**Background**

A maker of mass spectrometers needs a turbomolecular vacuum pump that slides upright into a bore in the instrument and empties two chambers at once: the analyser at the bore's end and the ion source at its side. Two separate pumps take too much room and money. A small backing pump and a controller already exist.

**Goals**

- Analyser: at least 200 l/s of nitrogen, and 5e-7 mbar or lower.
- Ion source: 2e-5 mbar or lower at a gas load of 2e-3 mbar l/s.
- Work against a backing pressure of up to 4 mbar.
- Let no oil or grease vapour into either chamber.
- Run four years between factory rebuilds that reuse the costly parts.
- Survive a 100 mbar pressure burst from the exhaust at full speed. If the rotor seizes, stay closed and bolted on.

**Constraints**

- Bore 158 H8, ending in a flat shoulder 170.15 mm behind the instrument's face, with a 130 mm opening. The ion source opens into the bore 95 mm wide and 40 mm high, centred 85.5 mm behind the face. Six M6 bolts on a 175 mm circle.
- At most 80 mm deep outside the face, and 125 mm from the bore's axis to the hose joint. At most 7.5 kg, for one fitter.
- Exhaust: KF16 to ISO 2861; the hose may be pulled with 200 N.
- Controller: three phases, 75 V, up to 1,000 Hz and 150 W. It reads a temperature sensor and cuts out at 60 °C.
- Air at 5 to 35 °C; bake-out at 80 °C at the inlet. Some sites give 1 l/min of water through G1/8 fittings, others only a 120 mm fan below. One pump must suit both.
- 1,000 a year, at a factory cost under €1,900. The builder is a precision machining shop; tooling may cost €80,000, and nobody can finish blades by hand.

## Design

## What two chambers and one hose demand

The ion source needs 2e-3 / 2e-5 = 100 l/s at its chamber. The analyser needs twice that, at a pressure 40 times lower. The exhaust stands at 4 mbar, where a molecule flies only about 0.02 mm between collisions. Blades with gaps of millimetres no longer pump there, so the last stages must drag the gas.

The mechanical cases are:

- **Burst:** 100 mbar under a 120 mm disc lifts the rotor with 113 cm² × 1 N/cm² = 113 N.
- **Seizure:** I estimate the rotor's inertia at 0.00082 kg m². Stopped from 5,864 rad/s in 2 ms, it gives 2.4 kNm.
- **Hose:** 200 N at the end of the exhaust.

## One rotor past a side window

One rotor carries two blade groups, with the window between them. Gas from the side joins above the lower group, which also backs the upper one.

| Choice | Taken | Rejected, and why |
|---|---|---|
| Drag stages | Three smooth discs with spiral-grooved plates between them | A thin aluminium drum at the same 60 mm radius: 2,810 × 352² = 348 MPa, over my 250 MPa limit. Carbon fibre would hold, but costs too much |
| Bearings | Both on the exhaust side | One at each end: the upper one brings grease into the analyser, and its support blocks the inlet |
| Rotor | One piece, stators split in halves | Ten discs shrunk on a shaft: ten joints to keep tight and balanced |
| Still blades | Stamped strip | Milled rings: 216 vanes a pump, too much machine time for €1,900 |
| Base | Casting | Milled from solid: fins and gas collector become hours of cutting |
| Envelope | Aluminium | Stainless steel: its 0.8 litre of metal would weigh 6.3 kg instead of 2.1, and break the mass limit |

## Blades sized from the bore inward

A 150 mm sleeve leaves 4 mm round it in the bore. Inside come the wall, the stator rings and a 1 mm running gap, which put the lower blade tips at 61.5 mm radius. The upper tips are at 55 mm. A 963 Hz supply and 3% slip give 56,000 rpm, so the lower tips run at 361 m/s.

The top row offers 78 cm². At 11.8 l/s per cm² that is 920 l/s arriving; blades at 42° should catch over a quarter, about 250 l/s. Below it the rows flatten to 20°, and in the lower group from 35° to 15°, trading speed for compression.

Each blade is 0.7 mm thick from root to tip. The lower group's longest pulls 2,810 × 5,864² × (0.0615² − 0.030²) / 2 = 139 MPa at its root. I estimate 290 MPa at the corner of a root, which 6061-T6 (276 MPa yield) wouldn't stand. The rotor is therefore forged 7075-T6, with 420 MPa.

The window is 92 × 38 mm: 35 cm², or 410 l/s. In series with about 300 l/s at the lower blades this leaves 173 l/s. The posts beside it and the drag stages bring my estimate to 150.

## Drag discs that must not touch

The plates between the discs are 6 mm thick, with twelve spiral channels 2.2 mm deep in each face. Gas runs inward on top and outward underneath, twice over. Each plate has a gap of 0.45 mm to the disc above it and 0.55 mm to the disc below. The larger one allows for the rotor's lift in a burst.

## Holding an overhanging rotor

Two hybrid ceramic bearings, 10 × 26 × 8 mm, sit on shoulders 48.55 mm apart. A wave washer preloads them with 40 N, well above the spindle's weight of about 10 N. A burst overcomes both, so the upper bearing's cover stops the rotor after about 0.2 mm. Rubber rings round the bearings damp vibration.

Aluminium on a steel shaft loosens as it warms. I turn the joint inside out: the rotor's 16 mm nose sits inside a steel cup, and 80 K tightens it by 16 × 80 × 13e-6 = 0.017 mm. A nut with about 7 kN holds the nose's face square and carries the drive by friction.

## Heat, with water or without

The cast base has 30 mm high fins underneath and an 8.8 mm water passage between two G1/8 ports, so one casting is meant for both kinds of site. At a steady 50 W I expect the base to warm by 15 K with water and 24 K with the fan.

## Pieces and how they are made

| Piece | Material | Process and what it asks |
|---|---|---|
| Rotor | 7075-T6 | Forged blank, turned, five-axis milled; round roots of at least 0.83 mm radius, edges blunted by machine |
| Envelope | 6061-T6 | Turned from heavy tube, window milled; 5 mm corners |
| Base | A356 | Gravity die cast, machined; draft, cored collector |
| Blade stators, 12 halves | 304 strip, 0.61 mm | Progressive die; one thickness, relief slots |
| Drag stators, 4 halves | 6061-T6 | Milled from plate; 2 mm channel corners |
| Six spacers, cage | 6061-T6 | Turned from tube; parallel faces |
| Shaft, centring cup | 420 | Turned and ground; the shaft is hardened and has undercuts at its shoulders |
| Shaft nuts | 303 | Turned, hexagon milled |
| Mounts, covers, cap | 6061-T6 | Turned and drilled |
| Exhaust stub, vent plug | 304 | Turned; thread reliefs |

The motor, bearings, O-rings, springs, thermistor, sealed socket and screws are bought. The stator dies and the casting die take the tooling money.

## Building it from the inside out

1. Shrink the motor's stator into the base. Put in the shaft with the motor's rotor on it.
2. Fit the upper mount, bearing and cup, then wiring, socket and cover.
3. Fit the lower mount, bearing, nut and cover, and the exhaust stub.
4. Draw the rotor into its cup with the upper nut, and balance the spindle.
5. Slide in the drag stator halves from the sides and ring each pair.
6. Alternate blade stator halves with spacers, the open cage between the groups.
7. Add the stack spring and lower the envelope. Turn the cage's posts clear of the window and drive twelve M4 screws from below.
8. Fit the cap, vent plug and outer seals.

For a rebuild, three threads jack the envelope off, and a puller in the rotor's top threads frees it from the cup.

## Check against the brief

- **Analyser, 200 l/s and 5e-7 mbar:** to be tested; I expect 250 l/s and 1e-7 mbar.
- **Ion source, 2e-5 mbar:** to be tested; 2e-3 / 150 = 1.3e-5. This inlet is the weaker one. A taller window would help, but the instrument's opening is fixed.
- **Backing at 4 mbar:** to be tested, after a sum for the drag stages' compression.
- **No vapour:** to be tested. Grease and locking compound are on the exhaust side only.
- **Four years between rebuilds:** to be tested. The rotor, envelope and base are reused. Grease life and the rotor's fatigue are still to be worked out.
- **100 mbar burst:** to be tested. A stator row should yield at about 135 mbar, so a sudden rush of full air would wreck it. The vent plug meters the air for normal stops.
- **Seizure:** to be tested. Twelve screws shear at 12 × 8.78 mm² × 420 MPa × 73 mm = 3.2 kNm, against 2.4. Six M6 mounting bolts of the same steel hold 6 × 20.1 × 420 × 87.5 = 4.4 kNm.
- **Bore, bolts and KF16:** met: 157.95 mm collar, 170 mm reach, six 6.6 mm holes on 175 mm, 30 mm flange.
- **80 mm outside the face:** met, 70 without the fan; the buyer must say whether that counts. **125 mm to the hose joint:** met, 108.5.
- **7.5 kg:** met, 6.3.
- **Hose pull:** met for the pull alone, 87 MPa at the stub's thread relief against a yield of 205. The tightening stress must still be added.
- **Controller:** met; 75 V, 963 of 1,000 Hz, 150 W. Whether it reads a 30 kΩ thermistor is a question to the buyer.
- **Cooling:** to be tested. With the fan, 35 + 24 = 59 °C leaves 1 K before the cut-out. The thermistor sits nearer the heat, so a cut-out is likely: the fins must grow. Still air is not enough.
- **Bake-out at 80 °C:** to be tested, once the heat it sends into the base is known.
- **€1,900 and €80,000:** not costed; this needs quotes, and machine hours for 1,000 a year.

Two more risks are mine. Tolerances, float and the rotor's sink under preload can use 0.445 of the 0.45 mm under a disc, so the plates must become thinner. The second critical speed should lie at 440 to 730 Hz, below the running 933 Hz, but stiffer damping rings would raise it to meet that. The first pump must be measured, and softer rings chosen if the two come close.

design.py (build123d, millimetres) builds the pieces and their assembly, and ends with product, the parts list, where each made piece names the folder of its shop programs. Its other words: bodies: what moves as one, the first standing still; joins: how the copies of a body hold; joints: a tree, each at 0 in the pose drawn; after: joints that move first; holds_by: the pair that keeps a setting, or hand, or load; flexible: thin and springy; stops: copies that meet at the end of a range; order: each copy with the way it comes from, and how far; show: about six seconds of the product at work; comes_out: pulls right out; along: threaded on before the wire is fixed; part_of: the larger machine; yearly: how many are made in a year; spec: the ratings, loads, sizes and flows of such a product; harnesses: wires and cables with their ends, holds and runs, cut to length; tolerances: datums, sizes and fits that matter, by piece. Part 1 of 2:

FILE: design.py
"""Split-flow turbomolecular pump cartridge. The window faces +x; the rotor turns anticlockwise seen from the inlet."""
from math import atan, cos, degrees, pi, radians, sin, tan

from build123d import *


# Fits, threads and seals
SLIP, EDGE, LEAD_IN = 0.05, 0.5, 0.3  # radial play of a slip fit; edge breaks
G_EIGHTH = 9.728  # G1/8 pipe thread, ISO 228
PITCH = {3: 0.5, 4: 0.7, 5: 0.8, 6: 1, 8: 1, G_EIGHTH: 0.907, 14: 1}
CLEAR = {3: 3.4, 4: 4.5, 6: 6.6}
TAP_DEPTH, M4_DEPTH, DRILL_POINT = 8, 10, 0.18  # the point of a 140 degree drill, in diameters
RELIEF_W, RELIEF_H = 2, 0.75  # thread run-outs
SQUEEZE, GLAND = 0.76, 1.35  # depth and width of an O-ring's groove, in cords
COLLAR_RING = (150, 3.5)  # bore, cord
INLET_RING, BODY_RING, CAP_RING = (130, 4), (131, 3), (62, 2)
PORT_RING, VENT_RING, DAMPER, DRAG_RING = (15, 2), (7, 1.5), (26, 1.5), (133, 1.5)
COLLAR_GROOVE_R, INLET_GROOVE_R, BODY_GROOVE_R, DRAG_GROOVE_R = 76.35, 66.3, 66.75, 67.8  # each stretches its ring by 2%

# Envelope; heights from the flange's underside
FLANGE_Z = 58  # above the floor
FLANGE_R, FLANGE_T = 93.5, 12
BOLT_R, BOLTS, BOLT_AT = 87.5, 6, 37.5
JACKS, JACK_AT = 3, BOLT_AT + 50
NOTCH_W, NOTCH_H = 13, 2
COLLAR_R, COLLAR_H, COLLAR_GROOVE_Z = 157.95 / 2, 29.5, 16  # slides into the instrument's bore
FOOT_RELIEF = (0.4, 1.5)
SLEEVE_R, WAIST_R, CROWN_R = 75, 74.6, 73.8
WAIST_Z, CROWN_Z, ENVELOPE_H = 61, 138, 182
WINDOW_Z, WINDOW_H, WINDOW_ARC, WINDOW_CORNER = 78.5, 38, 76, 5
LOWER_BORE_R = 68
DRAG_BORE_R, UPPER_BORE_R = 69, 62
# The instrument's bore is 158 H8, and its shoulder for the inlet seal lies 170.15 +-0.05 behind its face.
MOUTH_R, MOUTH_H, INLET_GROOVE_H = 64.5, 23, 2.85  # inlet cone and its seal

# Base; heights from the floor
BODY_R, CORE_R = 62, 46
FINS, FIN_H, FIN_FOOT_R, FIN_TIP, FIN_ROOT = 20, 30, 59, 3.2, 5.8
STOCK, DRAFT, CAST_FILLET = 1.2, 0.045, 1.5  # machining stock; slope and corners of the cast walls
# 150 W is drawn only in the run-up. The 50 W of a steady gas load warm the base 15 K with 1 l/min of water through it,
# or 24 K with 4 m/s of air on the fins from the 120 mm fan kit, which is sold apart. One of the two must run.
POCKET_X, POCKET_Y, POCKET_Z, POCKET_CORNER = 38.5, -33, 35, 5  # beside the label, for the water fittings
WATER_Y, WATER_Z, WATER_D = -41, 45, 8.8
FAN_SCREW_R, FAN_SCREWS = 56, 4  # M5 threads between the fins, for the fan kit's pillars
LABEL_Z, LABEL_H, LABEL_W, LABEL_T = 44, 16, 70, 0.15
PORT_R, PORT_TOP, PORT_FLAT_W = 60.5, 57, 30  # the flats that carry the ports
VENT_AT, VENT_Z, VENT_WELL_D, PAD_FOOT_R, PAD_H = -27, 28, 13.5, 55.5, 18
VENT_M, VENT_WELL_H, VENT_DEPTH = 6, 4, 20
EXHAUST_AT, SOCKET_AT, PORT_Z, PORT_D, PORT_DEPTH = 54, 105, 44, 14, 19
STUB_BOSS_AT, STUB_BOSS_R, STUB_BOSS_H = 53.5, 11.5, 19  # lengthens the stub's thread into the collector
# A rotor that seizes in 2 ms gives 2.4 kNm; the twelve A2-70 screws to the envelope shear at 3.2.
LUG_R, LUG_T, LUG_SCREW_R, LUG_SCREWS, LUG_SCREW_AT, LUG_JACK_AT = 77, 6, 73, 12, 5, 20  # flange to the envelope
BODY_GROOVE_Z, STACK_Z, RECESS_R = 69, 89, 61.5  # spigot's seal; seat of the stator stack
TOWER_R, COLLECTOR_R, COLLECTOR_Z, BRIDGE_Z = 33, 48, 36, 63  # the ring in which the gas collects, shallow over the water
MOTOR_R, LOWER_SEAT_Z, UPPER_SEAT_Z, ROOM_R = 22, 18, 77, 31  # one bore takes the motor and both mounts
LEDGE_R, LEDGE_H = 21, 7  # the motor's stator stands on this ledge
LEAD_SLOT_W, LEAD_SLOT_Z, EARTH_R, EARTH_AT, EARTH_Z = 10, 55, 56, 55, 73
GUTTER_R = (TOWER_R + COLLECTOR_R) / 2

# Bearings, their mounts and covers
# Deep grooves take thrust both ways: in an air inrush the upper cover stops the rotor after 0.2, the bearing's play included.
BEARING_BORE, BEARING_D, BEARING_W, INNER_RING_D = 10, 26, 8, 15
MOUNT_R, MOUNT_T, MOUNT_H = 30, 3, 12
MOUNT_POCKET_R, MOUNT_POCKET_H, LIP_R = 26.15 / 2, 10, 10.5
DAMPER_Z, DAMPER_W, DAMPER_SQUEEZE = (2.4, 6.2), 2, 0.1  # with PFPE grease a bearing slides in its rings at 15 N, against 40 of preload
COVER_T, COVER_SCREW_R, COVER_SCREWS, COVER_SCREW_AT, SINK_D = 3, 25.5, 3, 60, 6.8
ROOF_R = 53  # the upper cover roofs the collector, and keeps the leads from the rotor
SHIM_T, PRELOAD_H, WEAR_SHIM_T = 1.95, 1.4, 0.2  # the wave washer pulls the upper bearing down onto the shim
PROBE_R, PROBE_D, PROBE_L = 18, 3, 6  # thermistor
LOWER_MOUNT_Z, UPPER_MOUNT_Z = LOWER_SEAT_Z - MOUNT_T, UPPER_SEAT_Z + MOUNT_T
SHAFT_Z = LOWER_MOUNT_Z + MOUNT_POCKET_H - WEAR_SHIM_T - PRELOAD_H  # the shaft's lower shoulder
SHIM_Z = UPPER_MOUNT_Z - MOUNT_POCKET_H
CUP_Z = SHIM_Z + SHIM_T + BEARING_W

# Motor, shaft and bottom cap
MOTOR_Z, MOTOR_STACK, MOTOR_L, MOTOR_BORE_R, WINDING_R = 45, 18, 30, 10.5, 20
ARMATURE_L, AIR_GAP = 24, 0.3
MOTOR_SEAT_D, ROTOR_BORE, SHANK_PLAY = 13, 9, 0.03
# The rotor's aluminium nose is centred inside a steel cup, 0.006 to 0.025 tight when cold; speed and 80 K add 0.02 to that.
NOSE_D, CUP_R, CUP_H, CUP_FLOOR, CUP_RELIEF_W = 16, 10, 7.5, 4, 0.8
STATOR_FIT, ARMATURE_FIT, NOSE_FIT, CUP_FIT, JOURNAL_FIT = 0.08, 0.026, 0.025, 0.01, 0.007  # largest interference; the journals are k5
UNDERCUT_W, UNDERCUT_H, CENTRE_H = 1.1, 0.2, 4.6
KEY_AF, KEY_DEPTH, KEY_PILOT = 4, 5, 7  # a hexagon socket in each end holds the shaft while the other end's nut is tightened
NUT_M, NUT_H, NUT_AF, NUT_COLLAR, NUT_VENT = 8, 10, 12, 4, (1.6, 0.5)
CAP_Z, CAP_R, CAP_T, CAP_SPIGOT = 10, 42.5, 5.5, 1.5
CAP_WELL_R, CAP_WELL_H, CAP_BOSS_R, CAP_BOSS_H, CAP_SCREW_R, CAP_SCREWS = 10, 7.5, 13, 3, 38, 4
ROTOR_Z, LEDGE_Z = CUP_Z + CUP_FLOOR, MOTOR_Z - MOTOR_STACK / 2

# Blade groups and stator stack
# At 56,000 rpm the lower tips run at 361 m/s, pull 140 MPa at their roots, and grow 0.2 of their 1 mm gap when hot.
# The top row takes about 250 l/s of nitrogen and the window 150; the top runs 200 times lower in pressure than the window.
LOWER_TIP_R, UPPER_TIP_R, TIP_GAP = 61.5, 55, 1
LOWER_WALL_R, UPPER_WALL_R = LOWER_TIP_R + TIP_GAP, UPPER_TIP_R + TIP_GAP
HUB_R, LOWER_HUB_R, LAND = 23, 30, 5  # the lands overlap the stators' inner rims as a labyrinth
DRAG_STAGES, DRAG_PITCH, DRAG_HOLE_R, DRAG_WALL_R = 2, 9, 27, 62
# A disc's rim strays 0.18 by the bearings' float, 0.15 by tolerances and 0.03 by speed and heat; upward the rotor's lift comes on top.
GAP_UNDER, GAP_OVER = 0.45, 0.55  # with the bearings' rings level; under preload the rotor sinks by half their axial play
DISC_R, DISC_T, DISC_FILLET, DISC_TAPER = 60, 2, 2, 0.2  # the taper under the lowest disc keeps it flat at speed
SPIRALS, SPIRAL_R, SPIRAL_OFFSET = 12, 44, 21  # each rib is an arc about a point off the axis
SPIRAL_RIB, SPIRAL_DEPTH, SPIRAL_CORNER = 2, 2.2, 2
DOWEL_R, DOWEL_D, DOWEL_L, DOWEL_DEPTH, DOWEL_FIT = 64.3, 2.5, 24, 7, 0.01  # in the split of the drag stators; in a crash the stack slips
SHEET, BEND_R, SPLIT = 0.61, 0.65, 0.2
VANES, SPINE_ARC, SLIT, BEND_RELIEF = 36, 3.5, 0.8, 0.3  # a vane's flat spine widens to 3 mm at the clamped rim
LOWER_STATOR = (LOWER_HUB_R, LOWER_TIP_R, LOWER_BORE_R, 25)  # hub, tip, bore, vane angle
UPPER_STATOR = (HUB_R, UPPER_TIP_R, UPPER_BORE_R, 35)
STAGES, FOOT_SPACER_H, LOWER_SPACER_H, UPPER_SPACER_H, STACK_SPRING_H = 3, 4.2, 7.2, 8.5, 2.5
SKIRT_T, SKIRT_H, REBATE_H = 1.3, 1.6, 1.8  # each ring's skirt closes round the stator halves and the ring below
STOP_GAP = 0.1  # a shoulder of the envelope stops the drag stators when gas rushes in from below
CAGE_H, POSTS, POST_W = 52.2, 4, 12
FOOT_SPACER = (LOWER_BORE_R, LOWER_WALL_R, FOOT_SPACER_H)
LOWER_SPACER = (LOWER_BORE_R, LOWER_WALL_R, LOWER_SPACER_H)
UPPER_SPACER = (UPPER_BORE_R, UPPER_WALL_R, UPPER_SPACER_H)
DRAG_T = DRAG_PITCH - DISC_T - GAP_UNDER - GAP_OVER
LOWER_PITCH, UPPER_PITCH = LOWER_SPACER_H + SHEET, UPPER_SPACER_H + SHEET
DRAG_TOP = STACK_Z + DRAG_STAGES * DRAG_PITCH
LOWER_STATOR_Z = [DRAG_TOP + FOOT_SPACER_H + i * LOWER_PITCH for i in range(STAGES)]
CAGE_Z, CAGE_SHOULDER = LOWER_STATOR_Z[-1] + SHEET, CAGE_H - REBATE_H
CAGE_SILL = FLANGE_Z + WINDOW_Z - CAGE_Z
STACK_TOP = CAGE_Z + CAGE_H + STAGES * UPPER_PITCH
UPPER_STATOR_Z = [CAGE_Z + CAGE_H + i * UPPER_PITCH for i in range(STAGES)]

# Rotor; heights from the nose that stands in the cup
ROTOR_H, BOSS_R, WELL_R, WELL_CHAMFER, WEB_H = 131, 20.5, 12.5, 1.5, 24
BLADE_T, BLADE_EDGE = 0.7, 0.3
# The whole spindle is balanced on its own bearings in three planes, then trimmed at speed through the inlet and the window.
TRIM_R, TRIM_HOLES, SIDE_TRIM_HOLES, TRIM_THREAD, TRIM_DEPTH = 17.5, 12, 6, 6.7, 7.5
SIDE_TRIMS = [(HUB_R, 71), (LOWER_HUB_R, 28)]
TRIM_SCREW_L, DOG_L, TRIM_SINK = 6, 1.75, 1.6  # the screws are tightened onto the floors of their holes
LOWER_RISE, UPPER_RISE = 4.1, 4.7  # from a stator's rim to the row above it
ROWS = [  # underside above the floor, height, root, tip, blade angle, blades
    (LOWER_STATOR_Z[0] + LOWER_RISE, 2.8, LOWER_HUB_R + LAND, LOWER_TIP_R, 15, 24),
    (LOWER_STATOR_Z[1] + LOWER_RISE, 2.8, LOWER_HUB_R + LAND, LOWER_TIP_R, 20, 32),
    (LOWER_STATOR_Z[2] + LOWER_RISE, 5.5, LOWER_HUB_R, LOWER_TIP_R, 35, 36),
    (UPPER_STATOR_Z[0] + UPPER_RISE - UPPER_PITCH, 3.5, HUB_R + LAND, UPPER_TIP_R, 20, 26),
    (UPPER_STATOR_Z[0] + UPPER_RISE, 3.5, HUB_R + LAND, UPPER_TIP_R, 20, 26),
    (UPPER_STATOR_Z[1] + UPPER_RISE, 3.5, HUB_R + LAND, UPPER_TIP_R, 28, 36),
    (UPPER_STATOR_Z[2] + UPPER_RISE, 9, HUB_R, UPPER_TIP_R, 42, 36),
]

# Vent plug
PLUG_HEAD_D, PLUG_SLOT_W = 12, 1.6
PLUG_THREAD, PLUG_SLOT_H, BLEED_R = 9, 1.6, 2.2  # one turn lifts the seal, and a flat on the thread meters the air

# Exhaust stub with a KF16 flange to ISO 2861, and socket of shell size 10
KF_R, KF_RIM, KF_TAPER, KF_RECESS_R, KF_RECESS_H = 15, 3, 15, 8.6, 2.5
STUB_L, STUB_R, STUB_BORE, STUB_THREAD = 48, 9, 10, 17
STUB_COLLAR_R, STUB_COLLAR_H, STUB_AF, STUB_FLAT_Z, STUB_FLAT_W = 11.5, 3, 16, 30, 10
SOCKET_SQUARE, SOCKET_HOLES, SOCKET_T, SOCKET_PINS_L = 24, 18.3, 2, 5

SEAM_BEHIND = (0, 0, 99)
ON_FLOOR = (Align.CENTER, Align.CENTER, Align.MIN)
HANGING = (Align.CENTER, Align.CENTER, Align.MAX)


def turned(profile, arc=360):
    """The solid that an (r, z) outline sweeps about the z axis."""
    with BuildPart() as part:
        with BuildSketch(Plane.XZ):
            Polygon(*profile, align=None)
        revolve(axis=Axis.Z, revolution_arc=arc)
    return part.part


def ring(inner, outer, z, height, arc=360):
    return turned([(inner, z), (outer, z), (outer, z + height), (inner, z + height)], arc)


def drill_depth(m, depth):
    return depth + 3 * PITCH[m]


def tapped(m, depth, drilled=None):
    """A blind tapped hole below z = 0, with its tap drill's point."""
    core, end = (m - PITCH[m]) / 2, drilled or drill_depth(m, depth)
    return turned([(0, 0), (m / 2, 0), (m / 2, -depth), (core, -depth), (core, -end), (0, -end - 2 * DRILL_POINT * core)])


def threaded_end(m, tip, shoulder):
    """Outline of a male thread from its chamfered tip to the relief at its shoulder."""
    way, root = (1 if shoulder > tip else -1), m / 2 - RELIEF_H
    relief = shoulder - way * RELIEF_W
    return [(root, tip), (m / 2, tip + way * RELIEF_H), (m / 2, relief), (root, relief), (root, shoulder)]


def radial(angle, r, z):
    """A place on a round wall: its z points outward and its y up."""
    return Rot(0, 0, angle) * Plane.YZ.offset(r).location * Pos(0, z)


ENVELOPE_OUTSIDE = [
    (FLANGE_R - EDGE, 0), (FLANGE_R, EDGE), (FLANGE_R, FLANGE_T - EDGE), (FLANGE_R - EDGE, FLANGE_T),
    (COLLAR_R, FLANGE_T), (COLLAR_R, COLLAR_H - EDGE), (COLLAR_R - EDGE, COLLAR_H), (SLEEVE_R, COLLAR_H),
    (SLEEVE_R, WAIST_Z), (WAIST_R, WAIST_Z + SLEEVE_R - WAIST_R), (WAIST_R, CROWN_Z), (CROWN_R, CROWN_Z + WAIST_R - CROWN_R),
    (CROWN_R, ENVELOPE_H - 1), (CROWN_R - EDGE, ENVELOPE_H)]
BORE_STEP_Z, SHOULDER_Z = CAGE_Z + CAGE_SHOULDER + 0.8 - FLANGE_Z, STACK_TOP + STACK_SPRING_H - FLANGE_Z
STOP_Z = DRAG_TOP - REBATE_H + STOP_GAP - FLANGE_Z
ENVELOPE_BORE = [
    (LUG_R + EDGE, 0), (LUG_R + EDGE, LUG_T), (DRAG_BORE_R + 1, LUG_T), (DRAG_BORE_R, LUG_T + 3),
    (DRAG_BORE_R, STOP_Z), (LOWER_BORE_R + LEAD_IN, STOP_Z), (LOWER_BORE_R, STOP_Z + 1),
    (LOWER_BORE_R, BORE_STEP_Z), (UPPER_BORE_R + 1, BORE_STEP_Z), (UPPER_BORE_R, BORE_STEP_Z + 2),
    (UPPER_BORE_R, SHOULDER_Z), (UPPER_WALL_R, SHOULDER_Z)]
ENVELOPE_MOUTH = [(MOUTH_R, ENVELOPE_H), (UPPER_WALL_R, ENVELOPE_H - MOUTH_H)]


def make_envelope():
    with BuildPart() as window:
        add(ring(LOWER_WALL_R, COLLAR_R, WINDOW_Z, WINDOW_H, WINDOW_ARC), rotation=(0, 0, -WINDOW_ARC / 2))
        fillet(window.edges().filter_by(GeomType.LINE).filter_by(Plane.XY), WINDOW_CORNER)
    with BuildPart() as envelope:
        add(turned(ENVELOPE_OUTSIDE + ENVELOPE_MOUTH + ENVELOPE_BORE[::-1]), rotation=SEAM_BEHIND)
        add(window.part, mode=Mode.SUBTRACT)
        add(ring(COLLAR_GROOVE_R, FLANGE_R, COLLAR_GROOVE_Z, GLAND * COLLAR_RING[1]), mode=Mode.SUBTRACT)
        add(ring(INLET_GROOVE_R, INLET_GROOVE_R + GLAND * INLET_RING[1], ENVELOPE_H - INLET_GROOVE_H, INLET_GROOVE_H), mode=Mode.SUBTRACT)
        # the relief at the collar's foot goes into the collar and not into the flange
        add(ring(COLLAR_R - FOOT_RELIEF[0], FLANGE_R, FLANGE_T, FOOT_RELIEF[1]), mode=Mode.SUBTRACT)
        with BuildSketch():  # seats for the heads of the mounting bolts
            with PolarLocations(BOLT_R + NOTCH_W / 2, BOLTS, BOLT_AT):
                SlotCenterToCenter(NOTCH_W, NOTCH_W)
        extrude(amount=NOTCH_H, mode=Mode.SUBTRACT)
        with BuildSketch():  # M6 mounting bolts, and M6 threads that jack the pump out of its bore
            with PolarLocations(BOLT_R, BOLTS, BOLT_AT):
                Circle(CLEAR[6] / 2)
            with PolarLocations(BOLT_R, JACKS, JACK_AT):
                Circle(6 / 2)
        extrude(amount=FLANGE_T, mode=Mode.SUBTRACT)
        with Locations((0, 0, LUG_T)), PolarLocations(LUG_SCREW_R, LUG_SCREWS, LUG_SCREW_AT):
            add(tapped(4, M4_DEPTH), rotation=(180, 0, 0), mode=Mode.SUBTRACT)
    return envelope.part


def base_casting():
    """The base as it leaves the die, which parts at the top of the flange."""
    under, parting, top = FLANGE_Z - STOCK, FLANGE_Z + LUG_T + STOCK, STACK_Z + STOCK
    ledge, cap, seat = UPPER_SEAT_Z + STOCK, CAP_Z - STOCK, LOWER_SEAT_Z - STOCK

    def wall(r, z, to, way):
        return [(r, z), (r + way * DRAFT * abs(to - z), to)]

    def gutter(floor):
        with BuildSketch(Plane.XZ.rotated((0, 0, VENT_AT))) as section:
            Polygon(*wall(TOWER_R, COLLECTOR_Z, top, -1)[::-1], *wall(COLLECTOR_R, COLLECTOR_Z, top, 1), align=None)
            split(bisect_by=Plane.ZX.offset(floor))
            fillet(section.vertices().group_by(Axis.Y)[0], 2 * CAST_FILLET)
        return section.sketch

    with BuildPart() as gutter_end:
        half = gutter(COLLECTOR_Z).face().split(Plane(radial(VENT_AT, GUTTER_R, 0)))
        revolve(half, Axis(radial(VENT_AT, GUTTER_R, 0).position, (0, 0, -1)), 180)
    with BuildPart() as collector:
        revolve(gutter(COLLECTOR_Z), Axis.Z, 180 - 2 * VENT_AT)
        add([gutter_end.part, gutter_end.part.mirror(Plane.YZ)])
        revolve(gutter(BRIDGE_Z), -Axis.Z, 180 + 2 * VENT_AT)
    with BuildPart() as fin:
        with BuildSketch(Plane.YZ):
            Polygon((-FIN_TIP / 2, 0), (FIN_TIP / 2, 0), (FIN_ROOT / 2, FIN_H), (-FIN_ROOT / 2, FIN_H), align=None)
        extrude(amount=FLANGE_R)
    with BuildPart() as gap:
        add(ring(CORE_R / 2, LUG_R, 0, FIN_H, 360 / FINS))
        split(bisect_by=Plane(radial(180 / FINS, CORE_R, 0) * Rot(degrees(DRAFT), 0, 0)))
        with PolarLocations(0, 2, 0, 720 / FINS):
            add(fin.part, mode=Mode.SUBTRACT)
        fillet([e for e in gap.edges() if e.center().Z > 1 and e.center().X < (BODY_R + LUG_R) / 2], CAST_FILLET)
    with BuildPart() as boss:
        add(turned([(0, COLLECTOR_Z), *wall(STUB_BOSS_R, COLLECTOR_Z, COLLECTOR_Z + STUB_BOSS_H, -1), (0, COLLECTOR_Z + STUB_BOSS_H)]))
        fillet(boss.faces().sort_by(Axis.Z)[-1].edges(), CAST_FILLET)
    with BuildPart() as casting:
        add(turned([
            (FIN_FOOT_R, 0), *wall(BODY_R + STOCK, FIN_H, under, 1), *wall(LUG_R + STOCK, under, parting, 1),
            *wall(DRAG_BORE_R + STOCK, top, parting, 1)[::-1], *wall(RECESS_R - STOCK, top, ledge, -1),
            *wall(MOTOR_R - STOCK, ledge, (ledge + seat) / 2, -1), (MOTOR_R - STOCK, seat),
            *wall(ROOM_R - STOCK, cap, seat, -1)[::-1], *wall(CAP_R - STOCK, 0, cap, -1)[::-1]]), rotation=SEAM_BEHIND)
        steps = [e for e in casting.edges().filter_by(GeomType.CIRCLE) if e.radius < LUG_R]
        fillet([e for e in steps if any(abs(e.center().Z - z) < 0.1 for z in (under, parting, ledge, cap, seat))], CAST_FILLET)
        fillet(casting.faces().sort_by(Axis.Z)[0].outer_wire().edges(), CAST_FILLET)
        with BuildPart(mode=Mode.SUBTRACT):
            add(collector.part)
            with PolarLocations(STUB_BOSS_AT, 1, EXHAUST_AT):
                add(boss.part, mode=Mode.SUBTRACT)
        with PolarLocations(0, FINS - 2, VENT_AT + 360 / FINS, 360 - 720 / FINS):  # two gaps stay filled as the vent's pad
            add(gap.part, mode=Mode.SUBTRACT)
        with BuildSketch(Plane.XZ.rotated((0, 0, VENT_AT))):
            Polygon((PAD_FOOT_R, 0), (2 * PORT_R - PAD_FOOT_R, 0), (2 * PORT_R - PAD_FOOT_R, 2 * PAD_H), align=None)
        extrude(amount=PORT_FLAT_W, both=True, mode=Mode.SUBTRACT)
    return casting.part


SPIGOT_R = DRAG_BORE_R - SLIP
BASE_BODY = [(BODY_R, 0), (BODY_R, FLANGE_Z), (LUG_R - EDGE, FLANGE_Z), (LUG_R, FLANGE_Z + EDGE)]
BASE_SPIGOT = [(SPIGOT_R - EDGE, STACK_Z), (SPIGOT_R, STACK_Z - 1.5), (SPIGOT_R, FLANGE_Z + LUG_T), (LUG_R, FLANGE_Z + LUG_T)]
BASE_BORE = [(RECESS_R, STACK_Z), (RECESS_R, UPPER_SEAT_Z), (MOTOR_R + EDGE, UPPER_SEAT_Z),
             (MOTOR_R, UPPER_SEAT_Z - 1), (MOTOR_R, LEDGE_Z), (LEDGE_R, LEDGE_Z)]
BASE_LOWER_BORE = [(LEDGE_R, LEDGE_Z - LEDGE_H), (MOTOR_R, LEDGE_Z - LEDGE_H), (MOTOR_R, LOWER_SEAT_Z)]
CAP_GLAND_R, CAP_GLAND_Z = ROOM_R + GLAND * CAP_RING[1], CAP_Z + SQUEEZE * CAP_RING[1]
BASE_UNDERSIDE = [(CAP_R + 0.3, 0), (CAP_R + 0.3, CAP_Z), (CAP_GLAND_R, CAP_Z), (CAP_GLAND_R, CAP_GLAND_Z),
                  (ROOM_R, CAP_GLAND_Z), (ROOM_R, LOWER_SEAT_Z)]
PORT_GLAND_R, VENT_GLAND_R = PORT_D / 2 + GLAND * PORT_RING[1], VENT_M / 2 + GLAND * VENT_RING[1]
VENT_TAP_DEPTH, VENT_BORE = PLUG_THREAD + 2, VENT_M - PITCH[VENT_M]


def make_base():
    with BuildPart() as base:
        add(base_casting())
        outline = BASE_BODY + BASE_SPIGOT[::-1] + BASE_BORE + BASE_LOWER_BORE + BASE_UNDERSIDE[::-1]
        add(turned(outline), rotation=SEAM_BEHIND, mode=Mode.INTERSECT)
        add(ring(BODY_GROOVE_R, LUG_R, BODY_GROOVE_Z, GLAND * BODY_RING[1]), mode=Mode.SUBTRACT)
        with BuildPart(mode=Mode.SUBTRACT):  # the water passage behind the label, with a G1/8 port at each end
            with BuildSketch(Plane.YZ.offset(POCKET_X)), Locations((POCKET_Y, POCKET_Z)):
                RectangleRounded(BODY_R, PORT_TOP - POCKET_Z, POCKET_CORNER, align=(Align.MAX, Align.MIN))
            extrude(amount=BODY_R)
            with Locations(Plane.YZ.offset(POCKET_X)), Locations((WATER_Y, WATER_Z)):
                Cylinder(G_EIGHTH / 2, TAP_DEPTH, align=HANGING)
                Cylinder(WATER_D / 2, POCKET_X, align=HANGING)
            mirror(about=Plane.YZ)
        with BuildSketch(*[radial(at, PORT_R, PORT_TOP / 2) for at in (VENT_AT, EXHAUST_AT, SOCKET_AT)]):  # port flats
            Rectangle(PORT_FLAT_W, PORT_TOP)
        extrude(amount=2 * (BODY_R - PORT_R), mode=Mode.SUBTRACT)
        with Locations(radial(EXHAUST_AT, PORT_R, PORT_Z), radial(SOCKET_AT, PORT_R, PORT_Z)):
            Cylinder(PORT_D / 2, PORT_DEPTH, align=HANGING, mode=Mode.SUBTRACT)
            Cylinder(PORT_GLAND_R, SQUEEZE * PORT_RING[1], align=HANGING, mode=Mode.SUBTRACT)
        with Locations(radial(SOCKET_AT, PORT_R, PORT_Z)), GridLocations(SOCKET_HOLES, SOCKET_HOLES, 2, 2):
            add(tapped(3, TAP_DEPTH - 1), mode=Mode.SUBTRACT)
        with Locations(radial(VENT_AT, PORT_R - VENT_WELL_H, VENT_Z)):
            Cylinder(VENT_WELL_D / 2, VENT_WELL_H, align=ON_FLOOR, mode=Mode.SUBTRACT)
            Cylinder(VENT_GLAND_R, SQUEEZE * VENT_RING[1], align=HANGING, mode=Mode.SUBTRACT)
            Cylinder(VENT_M / 2, VENT_TAP_DEPTH, align=HANGING, mode=Mode.SUBTRACT)
            Cylinder(VENT_BORE / 2, VENT_DEPTH, align=HANGING, mode=Mode.SUBTRACT)
        with Locations((0, 0, VENT_Z)), PolarLocations(GUTTER_R, 1, VENT_AT):  # the air rises into the collector, clear of the bearings
            Cylinder(VENT_M / 2, COLLECTOR_Z - VENT_Z, align=ON_FLOOR, mode=Mode.SUBTRACT)
        with Locations((0, 0, LEAD_SLOT_Z)), PolarLocations((MOTOR_R + TOWER_R) / 2, 1, SOCKET_AT):  # for the leads
            Box(2 * LEAD_SLOT_W, LEAD_SLOT_W, STACK_Z - LEAD_SLOT_Z, align=ON_FLOOR, mode=Mode.SUBTRACT)
        with Locations((0, 0, FLANGE_Z)), PolarLocations(LUG_SCREW_R, LUG_SCREWS, LUG_SCREW_AT):
            Hole(CLEAR[4] / 2)
        with Locations((0, 0, FLANGE_Z)), PolarLocations(LUG_SCREW_R, JACKS, LUG_JACK_AT):  # M4 threads that jack the envelope off
            Hole(4 / 2)
        with Locations((0, 0, STACK_Z)), PolarLocations(DOWEL_R, 2, 90):
            Hole((DOWEL_D - DOWEL_FIT) / 2, DOWEL_DEPTH + EDGE)
        with Locations((0, 0, UPPER_SEAT_Z)), PolarLocations(COVER_SCREW_R, COVER_SCREWS, SOCKET_AT + COVER_SCREW_AT):
            add(tapped(3, TAP_DEPTH), mode=Mode.SUBTRACT)
        with BuildSketch(Plane.XY.offset(EARTH_Z)), PolarLocations(EARTH_R - LEAD_SLOT_W / 2, 1, EARTH_AT):  # seat of the earth terminal
            SlotCenterToCenter(LEAD_SLOT_W, LEAD_SLOT_W)
        extrude(amount=UPPER_SEAT_Z - EARTH_Z, mode=Mode.SUBTRACT)
        with Locations((0, 0, EARTH_Z)), PolarLocations(EARTH_R, 1, EARTH_AT):
            add(tapped(3, TAP_DEPTH), mode=Mode.SUBTRACT)
        with Locations((0, 0, FIN_H)), PolarLocations(FAN_SCREW_R, FAN_SCREWS):
            add(tapped(5, TAP_DEPTH), rotation=(180, 0, 0), mode=Mode.SUBTRACT)
        with Locations((0, 0, LOWER_SEAT_Z)), PolarLocations(COVER_SCREW_R, COVER_SCREWS, COVER_SCREW_AT):
            add(tapped(3, TAP_DEPTH), rotation=(180, 0, 0), mode=Mode.SUBTRACT)
        with Locations((0, 0, CAP_Z)), PolarLocations(CAP_SCREW_R, CAP_SCREWS):
            add(tapped(4, M4_DEPTH), rotation=(180, 0, 0), mode=Mode.SUBTRACT)
    return base.part


DISC_Z = [STACK_Z + (i - 0.5) * DRAG_PITCH + DRAG_T / 2 + GAP_UNDER - ROTOR_Z for i in range(DRAG_STAGES + 1)]
ROW_SPANS = [(z - ROTOR_Z, z + h - ROTOR_Z) for z, h, *_ in ROWS]
NOSE_R = (NOSE_D + NOSE_FIT) / 2
ROTOR_NOSE = [(NOSE_R - UNDERCUT_H, 0), (NOSE_R, EDGE), (NOSE_R, DISC_Z[0]), (HUB_R + DISC_FILLET, DISC_Z[0]), (DISC_R, DISC_Z[0] + DISC_TAPER)]
ROTOR_WELL = [(WELL_R + WELL_CHAMFER, ROTOR_H), (WELL_R, ROTOR_H - WELL_CHAMFER), (WELL_R, WEB_H), (ROTOR_BORE / 2, WEB_H)]
ROTOR_MOUTH = [(ROTOR_BORE / 2 + EDGE, 0), (ROTOR_BORE / 2, EDGE)]


def root_radius(root, angle, count):
    """The round floor that joins the flanks of two neighbouring blades."""
    flare = sin(pi / count) * sin(radians(angle))
    return (root * flare - BLADE_T / 2) / (1 - flare)


def blade_row(height, root, tip, angle, count):
    """A disc slotted into flat blades with fully rounded roots; their upper edges lead."""
    r, flare = root_radius(root, angle, count), sin(pi / count) * sin(radians(angle))
    slope, side, land = atan(tan(radians(angle)) * cos(pi / count)), (1 - flare ** 2) ** 0.5, height / 2 - BLADE_EDGE
    x, y = root + r - r * flare, r * side
    with BuildPart() as channel:
        with BuildSketch(Plane((0, 0, 0), (1, 0, 0), (0, cos(slope), sin(slope)))):
            with BuildLine():
                ThreePointArc((x, y), (root, 0), (x, -y))
                Polyline((x, -y), (x + tip * side, -y - tip * flare), (x + tip * side, y + tip * flare), (x, y))
            make_face()
        extrude(amount=tip, both=True)
        Box(4 * tip, 4 * tip, height + BLADE_EDGE, mode=Mode.INTERSECT)
        for way in (1, -1):  # blunts the blades' edges
            mouth = section(section_by=Plane.XY.offset(way * land), mode=Mode.PRIVATE)
            extrude(Pos(BLADE_EDGE, 0) * mouth, amount=2 * BLADE_EDGE, dir=(0, 0, way))
    with BuildPart() as row:
        add(ring(BOSS_R, tip, -height / 2, height))
        with PolarLocations(0, count):
            add(channel.part, mode=Mode.SUBTRACT)
    return row.part


def make_rotor():
    lower_top, top_row, drag_top = ROW_SPANS[STAGES - 1][1], ROW_SPANS[-1][0], DISC_Z[-1] + DISC_T
    with BuildPart() as rotor:
        add(turned([
            *ROTOR_MOUTH[::-1], *ROTOR_NOSE, (DISC_R, DISC_Z[0] + DISC_T), (HUB_R, DISC_Z[0] + DISC_T),
            (HUB_R, drag_top), (LOWER_HUB_R, drag_top), (LOWER_HUB_R, lower_top), (HUB_R, lower_top),
            (HUB_R, top_row), (BOSS_R, top_row), (BOSS_R, ROTOR_H), *ROTOR_WELL]))
        add([ring(BOSS_R, DISC_R, z, DISC_T) for z in DISC_Z[1:]])
        roots = rotor.edges().filter_by(GeomType.CIRCLE).filter_by_position(Axis.Z, DISC_Z[0] + 1, drag_top - 1)
        fillet([e for e in roots if abs(e.radius - HUB_R) < 0.1], DISC_FILLET)
        with Locations((0, 0, ROTOR_H)), PolarLocations(TRIM_R, TRIM_HOLES):  # top balancing plane; these also take the puller
            add(tapped(3, TRIM_THREAD, TRIM_DEPTH), mode=Mode.SUBTRACT)
        with PolarLocations(0, SIDE_TRIM_HOLES), Locations(*[radial(0, r, z) for r, z in SIDE_TRIMS]):
            add(tapped(3, TRIM_THREAD, TRIM_DEPTH), mode=Mode.SUBTRACT)
        for z, height, *blades in ROWS:
            row = blade_row(height, *blades)
            with Locations((0, 0, z + height / 2 - ROTOR_Z)):
                add(row)
    return rotor.part


CUP_BORE_R = (BEARING_BORE - CUP_FIT) / 2
CUP_OUTSIDE = [(INNER_RING_D / 2, 0), (CUP_R, EDGE), (CUP_R, CUP_H)]


def make_centring_cup():
    r = NOSE_D / 2
    with BuildPart() as cup:
        add(turned([*CUP_OUTSIDE, (r + LEAD_IN, CUP_H), (r, CUP_H - LEAD_IN), (r, CUP_FLOOR), (CUP_BORE_R, CUP_FLOOR), (CUP_BORE_R, 0)]))
        add(ring(0, r + UNDERCUT_H, CUP_FLOOR, CUP_RELIEF_W), mode=Mode.SUBTRACT)
    return cup.part


def vane_edge(r):
    """The width of a vane's flap at this radius, in the flat."""
    return r * tan(radians(360 / VANES - SPINE_ARC)) - SLIT / 2


def stator_half(hub, tip, bore, angle):
    """Half a ring of vanes on the +x side; each is bent up from a radial spine, against the slope of the rotor's blades."""
    root, end, a = hub + LAND, tip - EDGE, radians(angle)
    knee, rim = (BEND_R + SHEET / 2) * tan(a / 2), bore - SKIRT_T - SPLIT
    near, far = (vane_edge(r) - knee for r in (root, end))
    with BuildPart() as vane:
        with BuildSketch(Plane.YZ.offset(root).shift_origin((root, 0, SHEET / 2))):
            with BuildLine():
                FilletPolyline((SLIT, 0), (-knee, 0), (-knee - far, far * tan(a)), radius=BEND_R + SHEET / 2)
                offset(amount=SHEET / 2)
            make_face()
        extrude(amount=end - root)
        with BuildSketch(Plane((0, -knee, SHEET / 2), (1, 0, 0), (0, sin(a), cos(a)))):
            Polygon((root, -near), (end, -far), (end, far), (root, far), align=None)
        extrude(amount=far, both=True, mode=Mode.INTERSECT)
    with BuildSketch() as spine:
        with Locations((0, -SLIT / 2)):
            Rectangle(rim - 1, tip, align=(Align.MIN, Align.MAX))
        split(bisect_by=Plane.ZX.rotated((0, 0, -SPINE_ARC)).offset(BEND_RELIEF))
    with BuildPart() as stator:
        with BuildSketch():  # two rims, and the spines between them
            Circle(rim)
            Circle(end + TIP_GAP + SLIT, mode=Mode.SUBTRACT)
            Circle(root - SLIT)
            with PolarLocations(0, VANES):
                add(spine.sketch)
            Circle(hub + TIP_GAP, mode=Mode.SUBTRACT)
            split(bisect_by=Plane.YZ.offset(SPLIT / 2))
        extrude(amount=SHEET)
        with PolarLocations(0, VANES // 2, 360 / VANES - SPINE_ARC - 90, 180):
            add(vane.part)
    return stator.part


def make_lower_stator_half():
    return stator_half(*LOWER_STATOR)


def make_upper_stator_half():
    return stator_half(*UPPER_STATOR)


def spiral_channel():
    """The room between two ribs; it winds inward in the way the rotor turns."""
    with BuildSketch() as channel:
        with PolarLocations(SPIRAL_OFFSET, 1, 360 / SPIRALS):
            Circle(SPIRAL_R - SPIRAL_RIB / 2)
        with Locations((SPIRAL_OFFSET, 0)):
            Circle(SPIRAL_R + SPIRAL_RIB / 2, mode=Mode.SUBTRACT)
        Circle(DRAG_WALL_R, mode=Mode.INTERSECT)
        fillet(channel.vertices().sort_by(Axis.X)[1:], SPIRAL_CORNER)
    return channel.sketch


def spigot_r(bore):
    return bore - SKIRT_T - SLIP


def make_drag_stator_half():
    """Gas runs inward on top and outward underneath. An O-ring draws the halves together, and shuts the way behind the stack."""
    with BuildPart() as stator:
        add(ring(DRAG_HOLE_R, DRAG_WALL_R, -DRAG_T / 2, DRAG_T))
        add(ring(DRAG_WALL_R, spigot_r(LOWER_BORE_R), -DRAG_PITCH / 2, DRAG_PITCH))
        add(ring(DRAG_WALL_R, SPIGOT_R, REBATE_H - DRAG_PITCH / 2, DRAG_PITCH - 2 * REBATE_H))
        with BuildSketch(Plane.XY.offset(DRAG_T / 2), Plane.XY.rotated((180, 0, 0)).offset(DRAG_T / 2)):
            with PolarLocations(0, SPIRALS):
                add(spiral_channel())
        extrude(amount=-SPIRAL_DEPTH, mode=Mode.SUBTRACT)
        with PolarLocations(DOWEL_R, 2, 90):
            Hole((DOWEL_D + SPLIT) / 2)
        cord = DRAG_RING[1]
        add(ring(DRAG_GROOVE_R, DRAG_BORE_R, -GLAND * cord / 2, GLAND * cord), mode=Mode.SUBTRACT)
        split(bisect_by=Plane.YZ)
    return stator.part


def skirt(bore, wall):
    """The inside of a ring's skirt, and the face at z = 0 that presses on the stator's rim."""
    return [(bore - SKIRT_T, -SKIRT_H), (bore - SKIRT_T, 0), (wall, 0)]


def spacer_outside(bore, height, next_bore):
    r, spigot, shoulder = bore - SLIP, spigot_r(next_bore), height - REBATE_H
    return [(r - LEAD_IN, -SKIRT_H), (r, LEAD_IN - SKIRT_H), (r, shoulder - LEAD_IN), (r - LEAD_IN, shoulder),
            (spigot, shoulder), (spigot, height - LEAD_IN), (spigot - LEAD_IN, height)]


def spacer(bore, wall, height):
    return turned(spacer_outside(bore, height, bore) + [(wall, height)] + skirt(bore, wall)[::-1])


def make_foot_spacer():
    return spacer(*FOOT_SPACER)


def make_lower_spacer():
    return spacer(*LOWER_SPACER)


def make_upper_spacer():
    return spacer(*UPPER_SPACER)


CAGE_ROOF = CAGE_SILL + WINDOW_H + EDGE
CAGE_OUTSIDE = spacer_outside(LOWER_BORE_R, CAGE_H, UPPER_BORE_R)
CAGE_BORE = skirt(LOWER_BORE_R, LOWER_WALL_R) + [(LOWER_WALL_R, CAGE_ROOF), (UPPER_WALL_R, CAGE_ROOF), (UPPER_WALL_R, CAGE_H)]


def make_cage():
    """Its posts are turned clear of the window by hand before the envelope is screwed down."""
    with BuildPart() as openings:
        with BuildSketch(Plane.XY.offset(CAGE_SILL)):
            Circle(SLEEVE_R)
            Circle(UPPER_WALL_R, mode=Mode.SUBTRACT)
            with PolarLocations(LOWER_WALL_R, POSTS):
                Rectangle(LOWER_WALL_R, POST_W, mode=Mode.SUBTRACT)
        extrude(amount=WINDOW_H)
        fillet(openings.edges().filter_by(GeomType.LINE).filter_by(Plane.XY), WINDOW_CORNER)
    with BuildPart() as cage:
        add(turned(CAGE_OUTSIDE + CAGE_BORE[::-1]))
        add(openings.part, mode=Mode.SUBTRACT)
    return cage.part


SPAN, NOSE_Z = CUP_Z - BEARING_W - SHAFT_Z, ROTOR_Z - SHAFT_Z  # from the shaft's lower shoulder to the upper one, and to the rotor
MOTOR_STOP_Z, WEB_TOP = MOTOR_Z + ARMATURE_L / 2 - SHAFT_Z, NOSE_Z + WEB_H
JOURNAL_D, JOURNAL_L = BEARING_BORE + JOURNAL_FIT, BEARING_W - EDGE
SHAFT_ENDS = (-BEARING_W - NUT_H - EDGE, WEB_TOP + NUT_H + EDGE)
SHAFT_SEATS = [  # ground: diameter, from, to
    (JOURNAL_D, -JOURNAL_L, -UNDERCUT_W), (MOTOR_SEAT_D + ARMATURE_FIT, 0, MOTOR_STOP_Z - UNDERCUT_W),
    (JOURNAL_D, SPAN + UNDERCUT_W, NOSE_Z), (ROTOR_BORE - SHANK_PLAY, NOSE_Z + UNDERCUT_W, WEB_TOP - RELIEF_W)]


def make_shaft():
    with BuildPart() as shaft:
        add(ring(0, INNER_RING_D / 2, MOTOR_STOP_Z, SPAN - MOTOR_STOP_Z))
        for d, start, end in SHAFT_SEATS:  # each seat has a lead-in, and an undercut at its shoulder
            r, neck = d / 2, d / 2 - UNDERCUT_H
            lead, stop, way = (start, end, 1) if end < SPAN else (end, start, -1)
            shoulder = stop + way * UNDERCUT_W
            add(turned([(0, lead), (neck, lead), (r, lead + way * EDGE), (r, stop), (neck, stop), (neck, shoulder), (0, shoulder)]))
        for tip, shoulder in zip(SHAFT_ENDS, (-JOURNAL_L, WEB_TOP - RELIEF_W)):
            way, pilot, cone = (1 if tip < 0 else -1), KEY_AF / 2, tan(radians(30))
            centre_hole = [(0, KEY_PILOT + DRILL_POINT * KEY_AF), (pilot, KEY_PILOT), (pilot, CENTRE_H - pilot / cone), (CENTRE_H * cone, 0)]
            add(turned([*[(r, tip + way * depth) for r, depth in centre_hole], *threaded_end(NUT_M, tip, shoulder), (0, shoulder)]))
            with BuildSketch(Plane.XY.offset(tip)):
                RegularPolygon((KEY_AF + SLIP) / 2, 6, major_radius=False)
            extrude(amount=way * KEY_DEPTH, mode=Mode.SUBTRACT)
    return shaft.part


def make_shaft_nut():
    with BuildPart() as nut:
        Cylinder(INNER_RING_D / 2, NUT_COLLAR, align=ON_FLOOR)
        with BuildSketch():
            RegularPolygon(NUT_AF / 2, 6, major_radius=False)
        extrude(amount=NUT_H)
        Hole(NUT_M / 2)
        Box(2 * NUT_AF, *NUT_VENT, align=ON_FLOOR, mode=Mode.SUBTRACT)  # lets the air out of the rotor's bore
    return nut.part


MOUNT_FIT_R = MOTOR_R - 0.01
MOUNT_OUTSIDE = [(MOUNT_FIT_R - EDGE, MOUNT_H), (MOUNT_FIT_R, MOUNT_H - 1), (MOUNT_FIT_R, MOUNT_T), (MOUNT_R, MOUNT_T), (MOUNT_R, 0)]
MOUNT_BORE = [(MOUNT_POCKET_R + LEAD_IN, 0), (MOUNT_POCKET_R, LEAD_IN), (MOUNT_POCKET_R, MOUNT_POCKET_H), (LIP_R, MOUNT_POCKET_H), (LIP_R, MOUNT_H)]
DAMPER_GROOVE_R = BEARING_D / 2 + (1 - DAMPER_SQUEEZE) * DAMPER[1]


def make_bearing_mount():
    with BuildPart() as mount:
        add(turned(MOUNT_OUTSIDE + MOUNT_BORE))
        add([ring(LIP_R, DAMPER_GROOVE_R, z - DAMPER_W / 2, DAMPER_W) for z in DAMPER_Z], mode=Mode.SUBTRACT)
        with PolarLocations(COVER_SCREW_R, COVER_SCREWS, COVER_SCREW_AT):
            Hole(CLEAR[3] / 2)
        with Locations((PROBE_R, 0)):  # takes the thermistor
            Hole(PROBE_D / 2 + SLIP)
    return mount.part


def bearing_cover(radius):
    with BuildPart() as cover:
        add(ring(LIP_R, radius, 0, COVER_T))
        with Locations((0, 0, COVER_T)), PolarLocations(COVER_SCREW_R, COVER_SCREWS, COVER_SCREW_AT):
            CounterSinkHole(CLEAR[3] / 2, SINK_D / 2, counter_sink_angle=90)
    return cover.part


def make_bearing_cover():
    return bearing_cover(MOUNT_R)


def make_upper_bearing_cover():
    return bearing_cover(ROOF_R)


CAP_TOP = CAP_T + CAP_SPIGOT
CAP_OUTSIDE = [(ROOM_R - 0.2, CAP_TOP), (ROOM_R - 0.2, CAP_T), (CAP_R - EDGE, CAP_T), (CAP_R, CAP_T - EDGE), (CAP_R, EDGE), (CAP_R - EDGE, 0)]
CAP_BOSS = [(CAP_BOSS_R, 0), (CAP_BOSS_R, EDGE - CAP_BOSS_H), (CAP_BOSS_R - EDGE, -CAP_BOSS_H)]


def make_bottom_cap():
    with BuildPart() as cap:
        add(turned([(0, CAP_TOP), *CAP_OUTSIDE, *CAP_BOSS, (0, -CAP_BOSS_H)]))
        with Locations((0, 0, CAP_TOP)):  # clears the shaft's nut
            Hole(CAP_WELL_R, CAP_WELL_H)
        with PolarLocations(CAP_SCREW_R, CAP_SCREWS):
            Hole(CLEAR[4] / 2)
    return cap.part


KF_BACK_Z = STUB_L - KF_RIM - (KF_R - STUB_R) * tan(radians(KF_TAPER))


def make_exhaust_stub():
    with BuildPart() as stub:
        add(turned([
            (0, -STUB_THREAD), *threaded_end(PORT_D, -STUB_THREAD, 0), (STUB_COLLAR_R, 0), (STUB_COLLAR_R, STUB_COLLAR_H),
            (STUB_R, STUB_COLLAR_H), (STUB_R, KF_BACK_Z), (KF_R, STUB_L - KF_RIM), (KF_R, STUB_L), (0, STUB_L)]))
        with Locations((0, 0, STUB_L)):  # recess for the KF16 centring ring
            CounterBoreHole(STUB_BORE / 2, KF_RECESS_R, KF_RECESS_H)
        with BuildSketch(*[radial(at, STUB_AF / 2, STUB_FLAT_Z) for at in (0, 180)]):  # spanner flats
            Rectangle(STUB_AF, STUB_FLAT_W)
        extrude(amount=STUB_R, mode=Mode.SUBTRACT)
    return stub.part


def make_vent_plug():
    r = PLUG_HEAD_D / 2
    with BuildPart() as plug:
        add(turned([(0, -PLUG_THREAD), *threaded_end(VENT_M, -PLUG_THREAD, 0), (r, 0),
                    (r, VENT_WELL_H - EDGE), (r - EDGE, VENT_WELL_H), (0, VENT_WELL_H)]))
        with Locations((0, 0, VENT_WELL_H)):
            Box(PLUG_HEAD_D, PLUG_SLOT_W, 2 * PLUG_SLOT_H, mode=Mode.SUBTRACT)
        with Locations((BLEED_R, 0, -RELIEF_W / 2)):
            Box(VENT_M, VENT_M, PLUG_THREAD, align=(Align.MIN, Align.CENTER, Align.MAX), mode=Mode.SUBTRACT)
    return plug.part


# Bought parts
def make_o_ring(bore, cord):
    with BuildPart() as o_ring:
        Torus((bore + cord) / 2, cord / 2)
    return o_ring.part


def make_wave_spring(outer, inner, sheet, height, waves):
    rise, turns = (height - sheet) / 2, [2 * pi * i / (12 * waves) for i in range(12 * waves)]
    rims = [Edge.make_spline([(d / 2 * cos(a), d / 2 * sin(a), rise + rise * cos(waves * a)) for a in turns], periodic=True)
            for d in (inner, outer)]
    with BuildPart() as spring:
        extrude(Face.make_surface_from_curves(*rims), amount=sheet, dir=(0, 0, 1))
    return spring.part


def screw(m, length, head, key):
    """A socket screw; head is its outline from the shank to the top face."""
    top = head[-1][1]
    with BuildPart() as part:
        add(turned([(0, -length), (m / 2, -length), *head, (0, top)]))
        with BuildSketch(Plane.XY.offset(top)):
            RegularPolygon(key / 2, 6, major_radius=False)
        extrude(amount=-m / 2, mode=Mode.SUBTRACT)
    return part.part


def make_balance_screw():
    with BuildPart() as grub:
        add(screw(3, TRIM_SCREW_L, [(1.5, 0)], 1.5))
        add(ring(1, 1.5, -TRIM_SCREW_L, DOG_L), mode=Mode.SUBTRACT)
        Hole(0.4)
    return grub.part


def make_bearing_outer_ring():
    with BuildPart() as outer:
        add(ring(INNER_RING_D / 2 + 0.1, BEARING_D / 2, 0, BEARING_W))
        add([ring(0, LIP_R, z, EDGE) for z in (0, BEARING_W - EDGE)], mode=Mode.SUBTRACT)  # recessed shields
    return outer.part


def make_shim(thickness):
    return ring(19 / 2, BEARING_D / 2, 0, thickness)


def make_motor_stator():
    with BuildPart() as stator:
        Cylinder(MOTOR_R + STATOR_FIT / 2, MOTOR_STACK)  # shrunk into the base
        chamfer(stator.edges().filter_by(GeomType.CIRCLE), LEAD_IN)
        Cylinder(WINDING_R, MOTOR_L)
        Hole(MOTOR_BORE_R)
    return stator.part


def make_socket():
    with BuildPart() as socket:
        with BuildSketch():
            RectangleRounded(SOCKET_SQUARE, SOCKET_SQUARE, 2.5)
            with GridLocations(SOCKET_HOLES, SOCKET_HOLES, 2, 2):
                Circle(CLEAR[3] / 2, mode=Mode.SUBTRACT)
        extrude(amount=SOCKET_T)
        add(ring(6.3, 7.5, SOCKET_T, 12))
        Cylinder(PORT_D / 2 - 0.2, SOCKET_PINS_L, align=HANGING)
        with PolarLocations(3.3, 6):
            Cylinder(0.5, 10, align=ON_FLOOR)
    return socket.part


def make_label():
    with BuildPart() as label:
        with BuildSketch(Plane.XZ):
            RectangleRounded(LABEL_W, LABEL_H, 1.5)
        extrude(amount=LUG_R)
        add(ring(BODY_R, BODY_R + LABEL_T, -LABEL_H, 2 * LABEL_H), mode=Mode.INTERSECT)
    return label.part


def up(z, turn=0):
    return Location((0, 0, z), (0, 0, turn))

FLIP = Rot(180, 0, 0)
MOUNTS = [up(LOWER_MOUNT_Z), up(UPPER_MOUNT_Z, SOCKET_AT) * FLIP]
BEARINGS = [up(SHAFT_Z - BEARING_W), up(SHAFT_Z + SPAN)]
EXHAUST, SOCKET = radial(EXHAUST_AT, PORT_R, PORT_Z), radial(SOCKET_AT, PORT_R, PORT_Z)
VENT = radial(VENT_AT, PORT_R - VENT_WELL_H, VENT_Z)
TERMINAL_T, PINCH = 0.8, 0.15  # the earth terminal; how far the stack spring and the inlet seal are drawn into their seats

if __name__ == "__main__":
    drag_half, lower_half, upper_half = make_drag_stator_half(), make_lower_stator_half(), make_upper_stator_half()
    lower_spacer, upper_spacer, dowel = make_lower_spacer(), make_upper_spacer(), ring(0, DOWEL_D / 2, 0, DOWEL_L)
    mount, nut = make_bearing_mount(), make_shaft_nut()
    outer_ring, inner_ring = make_bearing_outer_ring(), ring(BEARING_BORE / 2, INNER_RING_D / 2, 0, BEARING_W)
    damper, port_ring, drag_ring = make_o_ring(*DAMPER), make_o_ring(*PORT_RING), make_o_ring(2 * DRAG_GROOVE_R, DRAG_RING[1])
    m4x14, m3x8 = screw(4, 14, [(2, 0), (3.5, 0), (3.5, 4)], 3), screw(3, 8, [(1.5, 0), (2.75, 0), (2.75, 3)], 2.5)
    sunk_m3x12, balance_screw = screw(3, 12, [(1.5, -1.86), (3.36, 0)], 2), make_balance_screw()
    cover_holes = [m * FLIP * up(COVER_T) * p for m in MOUNTS for p in PolarLocations(COVER_SCREW_R, COVER_SCREWS, COVER_SCREW_AT)]
    trim_holes = [Pos(TRIM_R, 0, ROTOR_Z + ROTOR_H - TRIM_SINK), *[radial(0, r - TRIM_SINK, ROTOR_Z + z) for r, z in SIDE_TRIMS]]
    assembly = Compound(children=[
        up(0) * make_base(),  # Base-1
        up(FLANGE_Z) * make_envelope(),  # Envelope-1
        up(ROTOR_Z) * make_rotor(),  # Rotor-1
        up(SHAFT_Z) * make_shaft(),  # Shaft-1
        up(CUP_Z) * make_centring_cup(),  # Centring cup-1
        *[p * nut for p in (BEARINGS[0] * FLIP, up(ROTOR_Z + WEB_H))],  # Shaft nut
        *[p * balance_screw for p in trim_holes],  # Balance screw
        *[up(STACK_Z + (i + 0.5) * DRAG_PITCH, a) * drag_half for i in range(DRAG_STAGES) for a in (0, 180)],  # Drag stator half
        *[up(STACK_Z + (i + 0.5) * DRAG_PITCH) * drag_ring for i in range(DRAG_STAGES)],  # Drag stator seal
        *[up(STACK_Z - DOWEL_DEPTH) * p * dowel for p in PolarLocations(DOWEL_R, 2, 90)],  # Stator dowel
        *[up(z, a) * lower_half for z in LOWER_STATOR_Z for a in (0, 180)],  # Lower stator half
        *[up(z, a) * upper_half for z in UPPER_STATOR_Z for a in (0, 180)],  # Upper stator half
        up(DRAG_TOP) * make_foot_spacer(),  # Foot spacer-1
        *[up(z + SHEET) * lower_spacer for z in LOWER_STATOR_Z[:-1]],  # Lower spacer
        *[up(z + SHEET) * upper_spacer for z in UPPER_STATOR_Z],  # Upper spacer
        up(CAGE_Z, 180 / POSTS) * make_cage(),  # Interstage cage-1
        up(STACK_TOP - PINCH) * make_wave_spring(123, 113, 0.8, STACK_SPRING_H + 2 * PINCH, 6),  # Stack wave spring-1
        *[p * mount for p in MOUNTS],  # Bearing mount
        MOUNTS[0] * FLIP * make_bearing_cover(),  # Bearing cover-1
        MOUNTS[1] * FLIP * make_upper_bearing_cover(),  # Upper bearing cover-1
        *[p * sunk_m3x12 for p in cover_holes],  # Cover screw
        *[p * up(z) * damper for p in MOUNTS for z in DAMPER_Z],  # Damping ring
        *[p * outer_ring for p in BEARINGS],  # Bearing outer ring
        *[p * inner_ring for p in BEARINGS],  # Bearing inner ring
        up(SHAFT_Z) * make_wave_spring(25.6, 20, 0.3, PRELOAD_H, 3),  # Preload wave washer-1
        up(SHAFT_Z + PRELOAD_H) * make_shim(WEAR_SHIM_T),  # Wear shim-1
        up(SHIM_Z) * make_shim(SHIM_T),  # Height shim-1
        up(MOTOR_Z) * make_motor_stator(),  # Motor stator-1
